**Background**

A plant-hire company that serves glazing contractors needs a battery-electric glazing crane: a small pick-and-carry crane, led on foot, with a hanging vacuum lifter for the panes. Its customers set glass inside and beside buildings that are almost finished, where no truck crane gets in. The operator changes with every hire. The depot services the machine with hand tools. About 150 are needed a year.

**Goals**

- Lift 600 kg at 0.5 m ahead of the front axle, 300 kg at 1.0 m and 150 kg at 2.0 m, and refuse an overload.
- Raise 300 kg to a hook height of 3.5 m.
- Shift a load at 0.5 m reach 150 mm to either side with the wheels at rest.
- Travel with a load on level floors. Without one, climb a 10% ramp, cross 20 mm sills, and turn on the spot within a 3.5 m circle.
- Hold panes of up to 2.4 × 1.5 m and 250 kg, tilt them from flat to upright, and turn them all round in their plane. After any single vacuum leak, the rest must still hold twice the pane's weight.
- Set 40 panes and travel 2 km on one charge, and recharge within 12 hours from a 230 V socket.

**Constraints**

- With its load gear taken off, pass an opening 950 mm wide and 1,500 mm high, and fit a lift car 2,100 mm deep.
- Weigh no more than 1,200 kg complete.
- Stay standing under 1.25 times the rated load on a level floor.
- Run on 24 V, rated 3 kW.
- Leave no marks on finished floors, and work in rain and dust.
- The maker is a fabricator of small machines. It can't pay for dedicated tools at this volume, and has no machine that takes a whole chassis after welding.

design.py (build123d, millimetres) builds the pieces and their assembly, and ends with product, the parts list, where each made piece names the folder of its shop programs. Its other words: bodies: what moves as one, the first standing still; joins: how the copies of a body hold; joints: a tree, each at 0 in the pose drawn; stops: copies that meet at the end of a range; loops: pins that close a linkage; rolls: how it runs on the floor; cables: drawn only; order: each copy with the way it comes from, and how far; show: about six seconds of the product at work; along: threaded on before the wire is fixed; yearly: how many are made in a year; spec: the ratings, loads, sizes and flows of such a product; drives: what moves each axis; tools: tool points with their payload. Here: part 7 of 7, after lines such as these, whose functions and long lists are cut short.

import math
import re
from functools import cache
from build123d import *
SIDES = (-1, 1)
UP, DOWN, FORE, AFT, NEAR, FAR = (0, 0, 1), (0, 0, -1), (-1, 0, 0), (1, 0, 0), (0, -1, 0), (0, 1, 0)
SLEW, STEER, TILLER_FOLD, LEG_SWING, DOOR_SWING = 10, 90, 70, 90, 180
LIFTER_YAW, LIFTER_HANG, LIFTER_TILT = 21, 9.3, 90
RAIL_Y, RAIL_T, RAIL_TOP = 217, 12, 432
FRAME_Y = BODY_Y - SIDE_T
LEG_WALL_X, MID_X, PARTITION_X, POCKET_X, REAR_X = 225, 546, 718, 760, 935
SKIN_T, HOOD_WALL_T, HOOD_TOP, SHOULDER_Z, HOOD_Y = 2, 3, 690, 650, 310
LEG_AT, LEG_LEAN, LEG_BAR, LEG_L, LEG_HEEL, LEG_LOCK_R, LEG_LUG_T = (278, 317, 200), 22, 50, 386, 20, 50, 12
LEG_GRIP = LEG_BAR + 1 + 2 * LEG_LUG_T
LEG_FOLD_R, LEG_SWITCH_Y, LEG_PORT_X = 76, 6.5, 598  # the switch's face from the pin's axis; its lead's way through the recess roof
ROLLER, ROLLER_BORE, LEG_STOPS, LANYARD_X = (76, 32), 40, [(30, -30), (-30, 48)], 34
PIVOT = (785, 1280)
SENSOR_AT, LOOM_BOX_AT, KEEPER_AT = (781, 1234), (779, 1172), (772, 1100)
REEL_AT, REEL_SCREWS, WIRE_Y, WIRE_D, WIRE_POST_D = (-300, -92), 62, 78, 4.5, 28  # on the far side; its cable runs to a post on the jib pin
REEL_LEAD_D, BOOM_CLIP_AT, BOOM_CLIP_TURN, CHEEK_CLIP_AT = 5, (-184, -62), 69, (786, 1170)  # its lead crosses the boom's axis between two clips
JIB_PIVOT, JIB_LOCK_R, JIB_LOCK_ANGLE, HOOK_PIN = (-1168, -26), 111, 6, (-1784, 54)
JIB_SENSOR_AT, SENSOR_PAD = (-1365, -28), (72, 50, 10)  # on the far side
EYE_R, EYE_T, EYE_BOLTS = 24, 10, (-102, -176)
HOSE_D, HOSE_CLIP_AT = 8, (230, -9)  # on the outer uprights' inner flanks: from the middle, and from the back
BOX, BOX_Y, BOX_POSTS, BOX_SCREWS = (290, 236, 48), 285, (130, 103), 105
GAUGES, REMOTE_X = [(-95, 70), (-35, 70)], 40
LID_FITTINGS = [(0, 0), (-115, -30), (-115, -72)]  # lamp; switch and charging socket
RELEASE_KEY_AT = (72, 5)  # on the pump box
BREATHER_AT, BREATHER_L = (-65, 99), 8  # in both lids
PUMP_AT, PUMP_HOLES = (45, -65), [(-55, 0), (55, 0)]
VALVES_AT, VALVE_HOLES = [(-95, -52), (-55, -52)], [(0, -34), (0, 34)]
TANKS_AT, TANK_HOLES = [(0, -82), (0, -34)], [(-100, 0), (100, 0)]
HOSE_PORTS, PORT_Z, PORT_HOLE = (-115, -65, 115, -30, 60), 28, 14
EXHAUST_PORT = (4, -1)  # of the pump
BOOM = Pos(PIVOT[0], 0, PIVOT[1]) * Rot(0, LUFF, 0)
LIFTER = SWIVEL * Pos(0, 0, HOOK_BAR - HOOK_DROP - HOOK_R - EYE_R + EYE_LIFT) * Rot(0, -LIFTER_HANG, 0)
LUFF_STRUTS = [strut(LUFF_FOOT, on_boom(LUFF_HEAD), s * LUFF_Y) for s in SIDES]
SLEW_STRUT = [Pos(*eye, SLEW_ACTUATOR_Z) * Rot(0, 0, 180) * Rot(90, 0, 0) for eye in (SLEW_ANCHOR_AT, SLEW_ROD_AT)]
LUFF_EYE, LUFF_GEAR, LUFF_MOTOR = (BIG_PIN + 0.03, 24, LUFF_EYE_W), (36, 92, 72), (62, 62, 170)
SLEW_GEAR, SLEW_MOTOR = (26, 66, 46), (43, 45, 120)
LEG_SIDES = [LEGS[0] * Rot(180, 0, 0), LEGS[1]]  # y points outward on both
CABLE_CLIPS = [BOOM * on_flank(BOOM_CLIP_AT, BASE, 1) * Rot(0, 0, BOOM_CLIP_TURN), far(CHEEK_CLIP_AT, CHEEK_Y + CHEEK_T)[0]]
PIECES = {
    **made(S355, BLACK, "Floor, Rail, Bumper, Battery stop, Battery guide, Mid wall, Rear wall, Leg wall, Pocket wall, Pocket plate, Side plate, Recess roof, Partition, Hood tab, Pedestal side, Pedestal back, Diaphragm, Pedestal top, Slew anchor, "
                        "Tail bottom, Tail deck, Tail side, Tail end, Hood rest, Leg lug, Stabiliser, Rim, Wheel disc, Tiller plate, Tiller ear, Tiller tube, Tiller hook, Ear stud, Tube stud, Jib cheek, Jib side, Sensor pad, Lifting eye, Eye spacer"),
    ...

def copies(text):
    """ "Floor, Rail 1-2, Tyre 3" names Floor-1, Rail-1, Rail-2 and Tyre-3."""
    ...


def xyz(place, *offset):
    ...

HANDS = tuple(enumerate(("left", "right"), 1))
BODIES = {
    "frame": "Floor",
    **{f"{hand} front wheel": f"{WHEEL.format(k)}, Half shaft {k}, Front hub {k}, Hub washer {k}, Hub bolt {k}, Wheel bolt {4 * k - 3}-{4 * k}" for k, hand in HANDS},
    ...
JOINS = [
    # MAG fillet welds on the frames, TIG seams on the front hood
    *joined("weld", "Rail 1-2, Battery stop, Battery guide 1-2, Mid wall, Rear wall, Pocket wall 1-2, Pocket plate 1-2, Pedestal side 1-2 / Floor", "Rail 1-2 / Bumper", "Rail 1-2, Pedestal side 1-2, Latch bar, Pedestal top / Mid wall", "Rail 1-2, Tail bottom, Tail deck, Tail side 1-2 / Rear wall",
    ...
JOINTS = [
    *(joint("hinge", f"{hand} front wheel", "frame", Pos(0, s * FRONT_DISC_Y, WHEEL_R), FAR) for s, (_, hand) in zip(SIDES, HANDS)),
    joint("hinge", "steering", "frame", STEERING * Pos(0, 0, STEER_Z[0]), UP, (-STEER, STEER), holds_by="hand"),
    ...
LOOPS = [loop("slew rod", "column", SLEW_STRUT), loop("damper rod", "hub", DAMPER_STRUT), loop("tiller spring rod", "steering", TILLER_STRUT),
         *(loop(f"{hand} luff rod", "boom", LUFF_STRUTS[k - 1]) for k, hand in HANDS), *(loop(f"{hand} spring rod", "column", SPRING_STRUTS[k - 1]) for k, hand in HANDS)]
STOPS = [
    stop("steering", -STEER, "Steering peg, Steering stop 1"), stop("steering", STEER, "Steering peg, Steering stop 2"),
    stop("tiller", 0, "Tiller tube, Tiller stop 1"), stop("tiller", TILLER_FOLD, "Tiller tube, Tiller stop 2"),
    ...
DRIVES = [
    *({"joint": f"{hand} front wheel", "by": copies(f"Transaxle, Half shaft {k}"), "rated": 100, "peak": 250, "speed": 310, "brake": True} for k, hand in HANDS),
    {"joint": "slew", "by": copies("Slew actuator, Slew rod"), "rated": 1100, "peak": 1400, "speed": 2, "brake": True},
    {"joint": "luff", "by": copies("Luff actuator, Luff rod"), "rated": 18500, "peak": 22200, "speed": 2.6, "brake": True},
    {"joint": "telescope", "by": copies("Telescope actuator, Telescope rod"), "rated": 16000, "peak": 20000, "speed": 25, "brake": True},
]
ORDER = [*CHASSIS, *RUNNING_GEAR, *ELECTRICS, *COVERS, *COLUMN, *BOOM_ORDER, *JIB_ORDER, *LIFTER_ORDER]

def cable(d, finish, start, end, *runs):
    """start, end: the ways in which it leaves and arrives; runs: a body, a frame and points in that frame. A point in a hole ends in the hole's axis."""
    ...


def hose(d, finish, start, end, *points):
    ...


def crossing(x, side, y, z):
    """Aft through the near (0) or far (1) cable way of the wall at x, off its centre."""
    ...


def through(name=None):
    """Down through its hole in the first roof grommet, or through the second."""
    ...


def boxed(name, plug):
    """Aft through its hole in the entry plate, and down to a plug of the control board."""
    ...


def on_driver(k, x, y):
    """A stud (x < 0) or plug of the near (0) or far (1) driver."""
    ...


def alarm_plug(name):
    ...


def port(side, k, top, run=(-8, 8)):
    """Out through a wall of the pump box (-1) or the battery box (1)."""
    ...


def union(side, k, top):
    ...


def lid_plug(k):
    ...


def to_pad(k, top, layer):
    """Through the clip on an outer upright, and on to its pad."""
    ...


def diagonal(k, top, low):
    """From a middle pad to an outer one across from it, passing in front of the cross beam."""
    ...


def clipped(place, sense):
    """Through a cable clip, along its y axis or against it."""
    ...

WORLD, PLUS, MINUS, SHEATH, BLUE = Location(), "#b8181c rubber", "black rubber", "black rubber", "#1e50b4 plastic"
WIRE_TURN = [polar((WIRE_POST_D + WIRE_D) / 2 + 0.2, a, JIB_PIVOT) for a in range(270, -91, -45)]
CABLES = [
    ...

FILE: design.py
    cable(5, SHEATH, DOWN, DOWN, ("column", WORLD, (SENSOR_AT[0], -88, SENSOR_AT[1] - 25), (SENSOR_AT[0], -88, LOOM_BOX_AT[1] + 28))),
    # The reel's lead has 290 between its clips, which are never more than 270 apart, and 30 to spare for the slew.
    cable(REEL_LEAD_D, SHEATH, AFT, DOWN, ("boom", BOOM, (REEL_AT[0] + 50, 72, REEL_AT[1] + 14)), ("boom", WORLD, *clipped(CABLE_CLIPS[0], -1)), ("boom", BOOM, (-100, 82, -36)),
          ("column", WORLD, (PIVOT[0] - 12, 92, PIVOT[1] - 8), *clipped(CABLE_CLIPS[1], 1), (806, 80, 1095), (878, 76, 965)), ("frame", WORLD, (925, 40, 830), (892, -8, 760), *through("reel"), (895, -13, 624), *boxed("reel", "boom"))),
    cable(WIRE_D, SHEATH, FORE, FORE, ("boom", BOOM, (REEL_AT[0] - 30, WIRE_Y - 5, REEL_AT[1] + 42)), ("extension", BOOM, (JIB_PIVOT[0] + 30, WIRE_Y - 5, WIRE_TURN[0][1]), *((u, WIRE_Y - 5 - k, v) for k, (u, v) in enumerate(WIRE_TURN))),
          ("jib", BOOM, (-1230, 66, -30), (-1280, 66, -14), (JIB_SENSOR_AT[0] + 20, 64, JIB_SENSOR_AT[1]))),  # the reel's own cable
    cable(10, SHEATH, FORE, DOWN, ("left luff case", LUFF_STRUTS[0][0], (LUFF_GEAR[0], 0, LUFF_MOTOR[0] + 10)), ("column", WORLD, (889, -135, 868)),
          ("frame", WORLD, (868, -128, 775), (770, -112, 732), (672, -112, 738), (644, -122, 774), (680, -130, 804), (738, -146, 786), (784, -163, 738), *through(), (840, -180, 625), (955, -190, 662), on_driver(0, 0, -28))),
    cable(10, SHEATH, FORE, DOWN, ("right luff case", LUFF_STRUTS[1][0], (LUFF_GEAR[0], 0, LUFF_MOTOR[0] + 10)), ("column", WORLD, (889, 125, 875)), ("frame", WORLD, (890, 60, 795), *through("luff"), (885, -70, 640), (968, -115, 665), on_driver(0, 0, 28))),

    cable(7, SHEATH, FORE, DOWN, ("slew case", SLEW_STRUT[0], (SLEW_GEAR[0], 0, SLEW_MOTOR[0] + 8)), ("frame", WORLD, (925, 245, 725), (960, 170, 750), (915, 30, 755), *through("slew"), (915, 50, 650), (980, 165, 660), on_driver(1, 0, 28))),
    *(cable(2, "steel", FAR, NEAR, (f"{hand} leg", LEG_SIDES[k - 1], (LANYARD_X + 6, LEG_BAR / 2 + 1, 0), (110, 44, -8), (146, 40, s * 22), (110, 36, s * 54)), (f"{hand} leg lock", LEG_SIDES[k - 1], (LEG_FOLD_R + 20, 20, s * (LEG_GRIP / 2 + 9)))) for s, (k, hand) in zip(SIDES, HANDS)),
    # Each arm switch's lead hangs slack up to the recess roof: about 355 long, where the open arm asks 315.
    *(cable(5, SHEATH, NEAR, DOWN, (f"{hand} leg", LEG_SIDES[k - 1], (LEG_LOCK_R, -LEG_SWITCH_Y - 25, 0), (LEG_LOCK_R + 6, -46, 0)),
            ("frame", WORLD, (365, s * 240, 205), (450, s * 232, 170), (560, s * 245, 225), *((LEG_PORT_X, s * (RAIL_Y + FRAME_Y) / 2, z, UP) for z in (303, 331)), (606, s * 272, 400), (660, s * 240, 448),
             *crossing(PARTITION_X, s > 0, 12, -19), *over, *boxed(f"{hand} leg", plug)))
      for s, (k, hand), over, plug in zip(SIDES, HANDS, ([(805, -135, 487), (872, -80, 545)], [(845, 150, 488), (882, 40, 535), (908, 14, 562)]), ("stop", "coil"))),
    *(each for top, finish, valve, tank, low in ((1, BLUE, VALVES_AT[0], TANKS_AT[1], -38), (-1, SHEATH, VALVES_AT[1], TANKS_AT[0], -48)) for each in (
        hose(HOSE_D, finish, (0, top, 0), DOWN, (valve[0] - BOX_Y, valve[1] + top * 26, 24), *[(-BOX_Y - 65, 45, 12)] * (top > 0), *union(-1, 1, top), (-374, top * 165, 12), (-425, top * 168, -6), (-452, top * 196, -16), *to_pad(-1, top, 0)),
        *(hose(HOSE_D, finish, UP, DOWN, *diagonal(k, top, low)) for k in SIDES))),
    *(hose(HOSE_D, finish, start, FORE, *out, (-200, top * 200, 12), (200, top * 200, 12), (365, top * 192, 20), *union(1, 2, top)[::-1], *[(BOX_Y + 120, tank[1] + 28, 26)] * (top > 0), (BOX_Y + 92, tank[1], SKIN_T + 23))
      for top, finish, start, tank, out in ((1, BLUE, FORE, TANKS_AT[1], [(-108 - BOX_Y, -40, 20), (-130 - BOX_Y, -10, 22), (-126 - BOX_Y, 60, 26), *union(-1, 0, 1), (-365, 192, 30)]),
                                            (-1, SHEATH, AFT, TANKS_AT[0], [(-42 - BOX_Y, -42, 30), (-20 - BOX_Y, -64, 35), *union(-1, 3, -1), (-280, -190, 18)]))),
    hose(6, BLUE, FAR, NEAR, (20 - BOX_Y, -43, 12), (-15 - BOX_Y, 8, 12), (-60 - BOX_Y, 10, 12), (-88 - BOX_Y, -26, 12)),
    hose(6, SHEATH, NEAR, NEAR, (HOSE_PORTS[EXHAUST_PORT[0]] - BOX_Y, PUMP_AT[1] - 22, PORT_Z), *port(-1, *EXHAUST_PORT, (-BREATHER_L, 0))),  # the pump's exhaust
    hose(6, SHEATH, FORE, FORE, (-2 - BOX_Y, -65, 24), (-42 - BOX_Y, -65, 24)),
    *(hose(4, finish, FAR, FAR, (valve[0] + k * 8 - BOX_Y, valve[1] + 26, 22), (gauge[0] - BOX_Y, gauge[1] - 5, 22)) for finish, valve, gauge, k in zip((BLUE, SHEATH), VALVES_AT, GAUGES, SIDES)),
    hose(4, SHEATH, UP, NEAR, alarm_plug("pump"), (PUMP_AT[0] - BOX_Y, 20, 32), (PUMP_AT[0] - BOX_Y, PUMP_AT[1] + 22, 30)),
    *(hose(4, SHEATH, UP, NEAR, alarm_plug("valves"), (2 - BOX_Y, 45, 33), (x + 22 - BOX_Y, 10, 33), (x - BOX_Y, y + 26, 31)) for x, y in VALVES_AT),
    hose(4, SHEATH, UP, UP, alarm_plug("key"), (45 - BOX_Y, 72, 37), (56 - BOX_Y, 38, 28), (64 - BOX_Y, 18, 11), (RELEASE_KEY_AT[0] - BOX_Y, RELEASE_KEY_AT[1], BOX[2] + SKIN_T - 24)),
    hose(5, SHEATH, UP, UP, alarm_plug("battery"), (104 - BOX_Y, 90, 32), *port(-1, 2, 1), (-110, 185, 22), (150, 185, 22), *port(1, 1, 1)[::-1], (BOX_Y - 100, 96, 24), (BOX_Y - 126, 40, 16), (BOX_Y - 120, -12, 10), lid_plug(1)),
    *(hose(4, SHEATH, FORE, UP, (BOX_Y - 90, 34 + 6 * k, 22), (BOX_Y - 102 - 14 * k, 10, 14), (BOX_Y - 102 - 14 * k, LID_FITTINGS[k][1] + 16, 10), lid_plug(k)) for k in (1, 2)),
    hose(4, SHEATH, UP, UP, alarm_plug("lamp"), (80 - BOX_Y, 82, 36), (108 - BOX_Y, 88, 34), *port(-1, 2, 1), (-110, 172, 22), (110, 172, 22), *port(1, 0, 1)[::-1], (BOX_Y - 112, 35, 24), (BOX_Y - 60, 5, 18), (BOX_Y - 18, 0, 20), (BOX_Y, 0, BOX[2] - 10)),
    hose(6, SHEATH, UP, FORE, alarm_plug("remote"), (100 - BOX_Y, 20, 34), (116 - BOX_Y, -40, 30), *port(-1, 2, -1), (-110, -190, 30), (60, -235, 32), (110, -370, 48), (165, -398, 52), (290, -315, 54), (392, -180, 44), (BOX_Y + REMOTE_X + 40, -BOX[1] / 2 - 12, 28)),
]

RATED_LOAD, CRANE_KG, LIFTER_KG = 600, 920, 50  # the lifter's mass is an estimate
product = {
    "name": "L6 glazing crane", "yearly": 150, "pieces": PIECES,
    "bodies": {name: copies(text) for name, text in BODIES.items()}, "joins": JOINS, "joints": JOINTS, "loops": LOOPS, "stops": STOPS, "drives": DRIVES,
    "rolls": {"along": list(FORE), "wheels": [[f"{hand} {end} wheel", f"Tyre-{k + n}"] for end, n in (("front", 0), ("rear", 2)) for k, hand in HANDS]},
    "tools": [{"on": "Hook-1", "at": xyz(LIFTER, 0, 0, EYE_R), "payload_kg": RATED_LOAD}],
    "cables": CABLES, "order": ORDER,
    "show": [
        {"move": {"roll": 400, "steering": 12}, "seconds": 1.2},
        {"move": {"steering": 0, "luff": 15, "swing": -15}, "seconds": 1.2},
        {"move": {"telescope": 500}, "seconds": 1.2},
        {"move": {"slew": SLEW, "swivel": LIFTER_YAW - SLEW}, "seconds": 1},
        {"move": {"luff": 0, "swing": 0, "telescope": 650}, "seconds": 1.4},
    ],
    "spec": {"grams": (CRANE_KG + LIFTER_KG) * 1000, "volts": 24, "watts": 3000, "loads": [{"on": "Hook-1", "newtons": round(RATED_LOAD * 9.81), "way": list(DOWN), "at": xyz(LIFTER, 0, 0, EYE_R)}]},
}
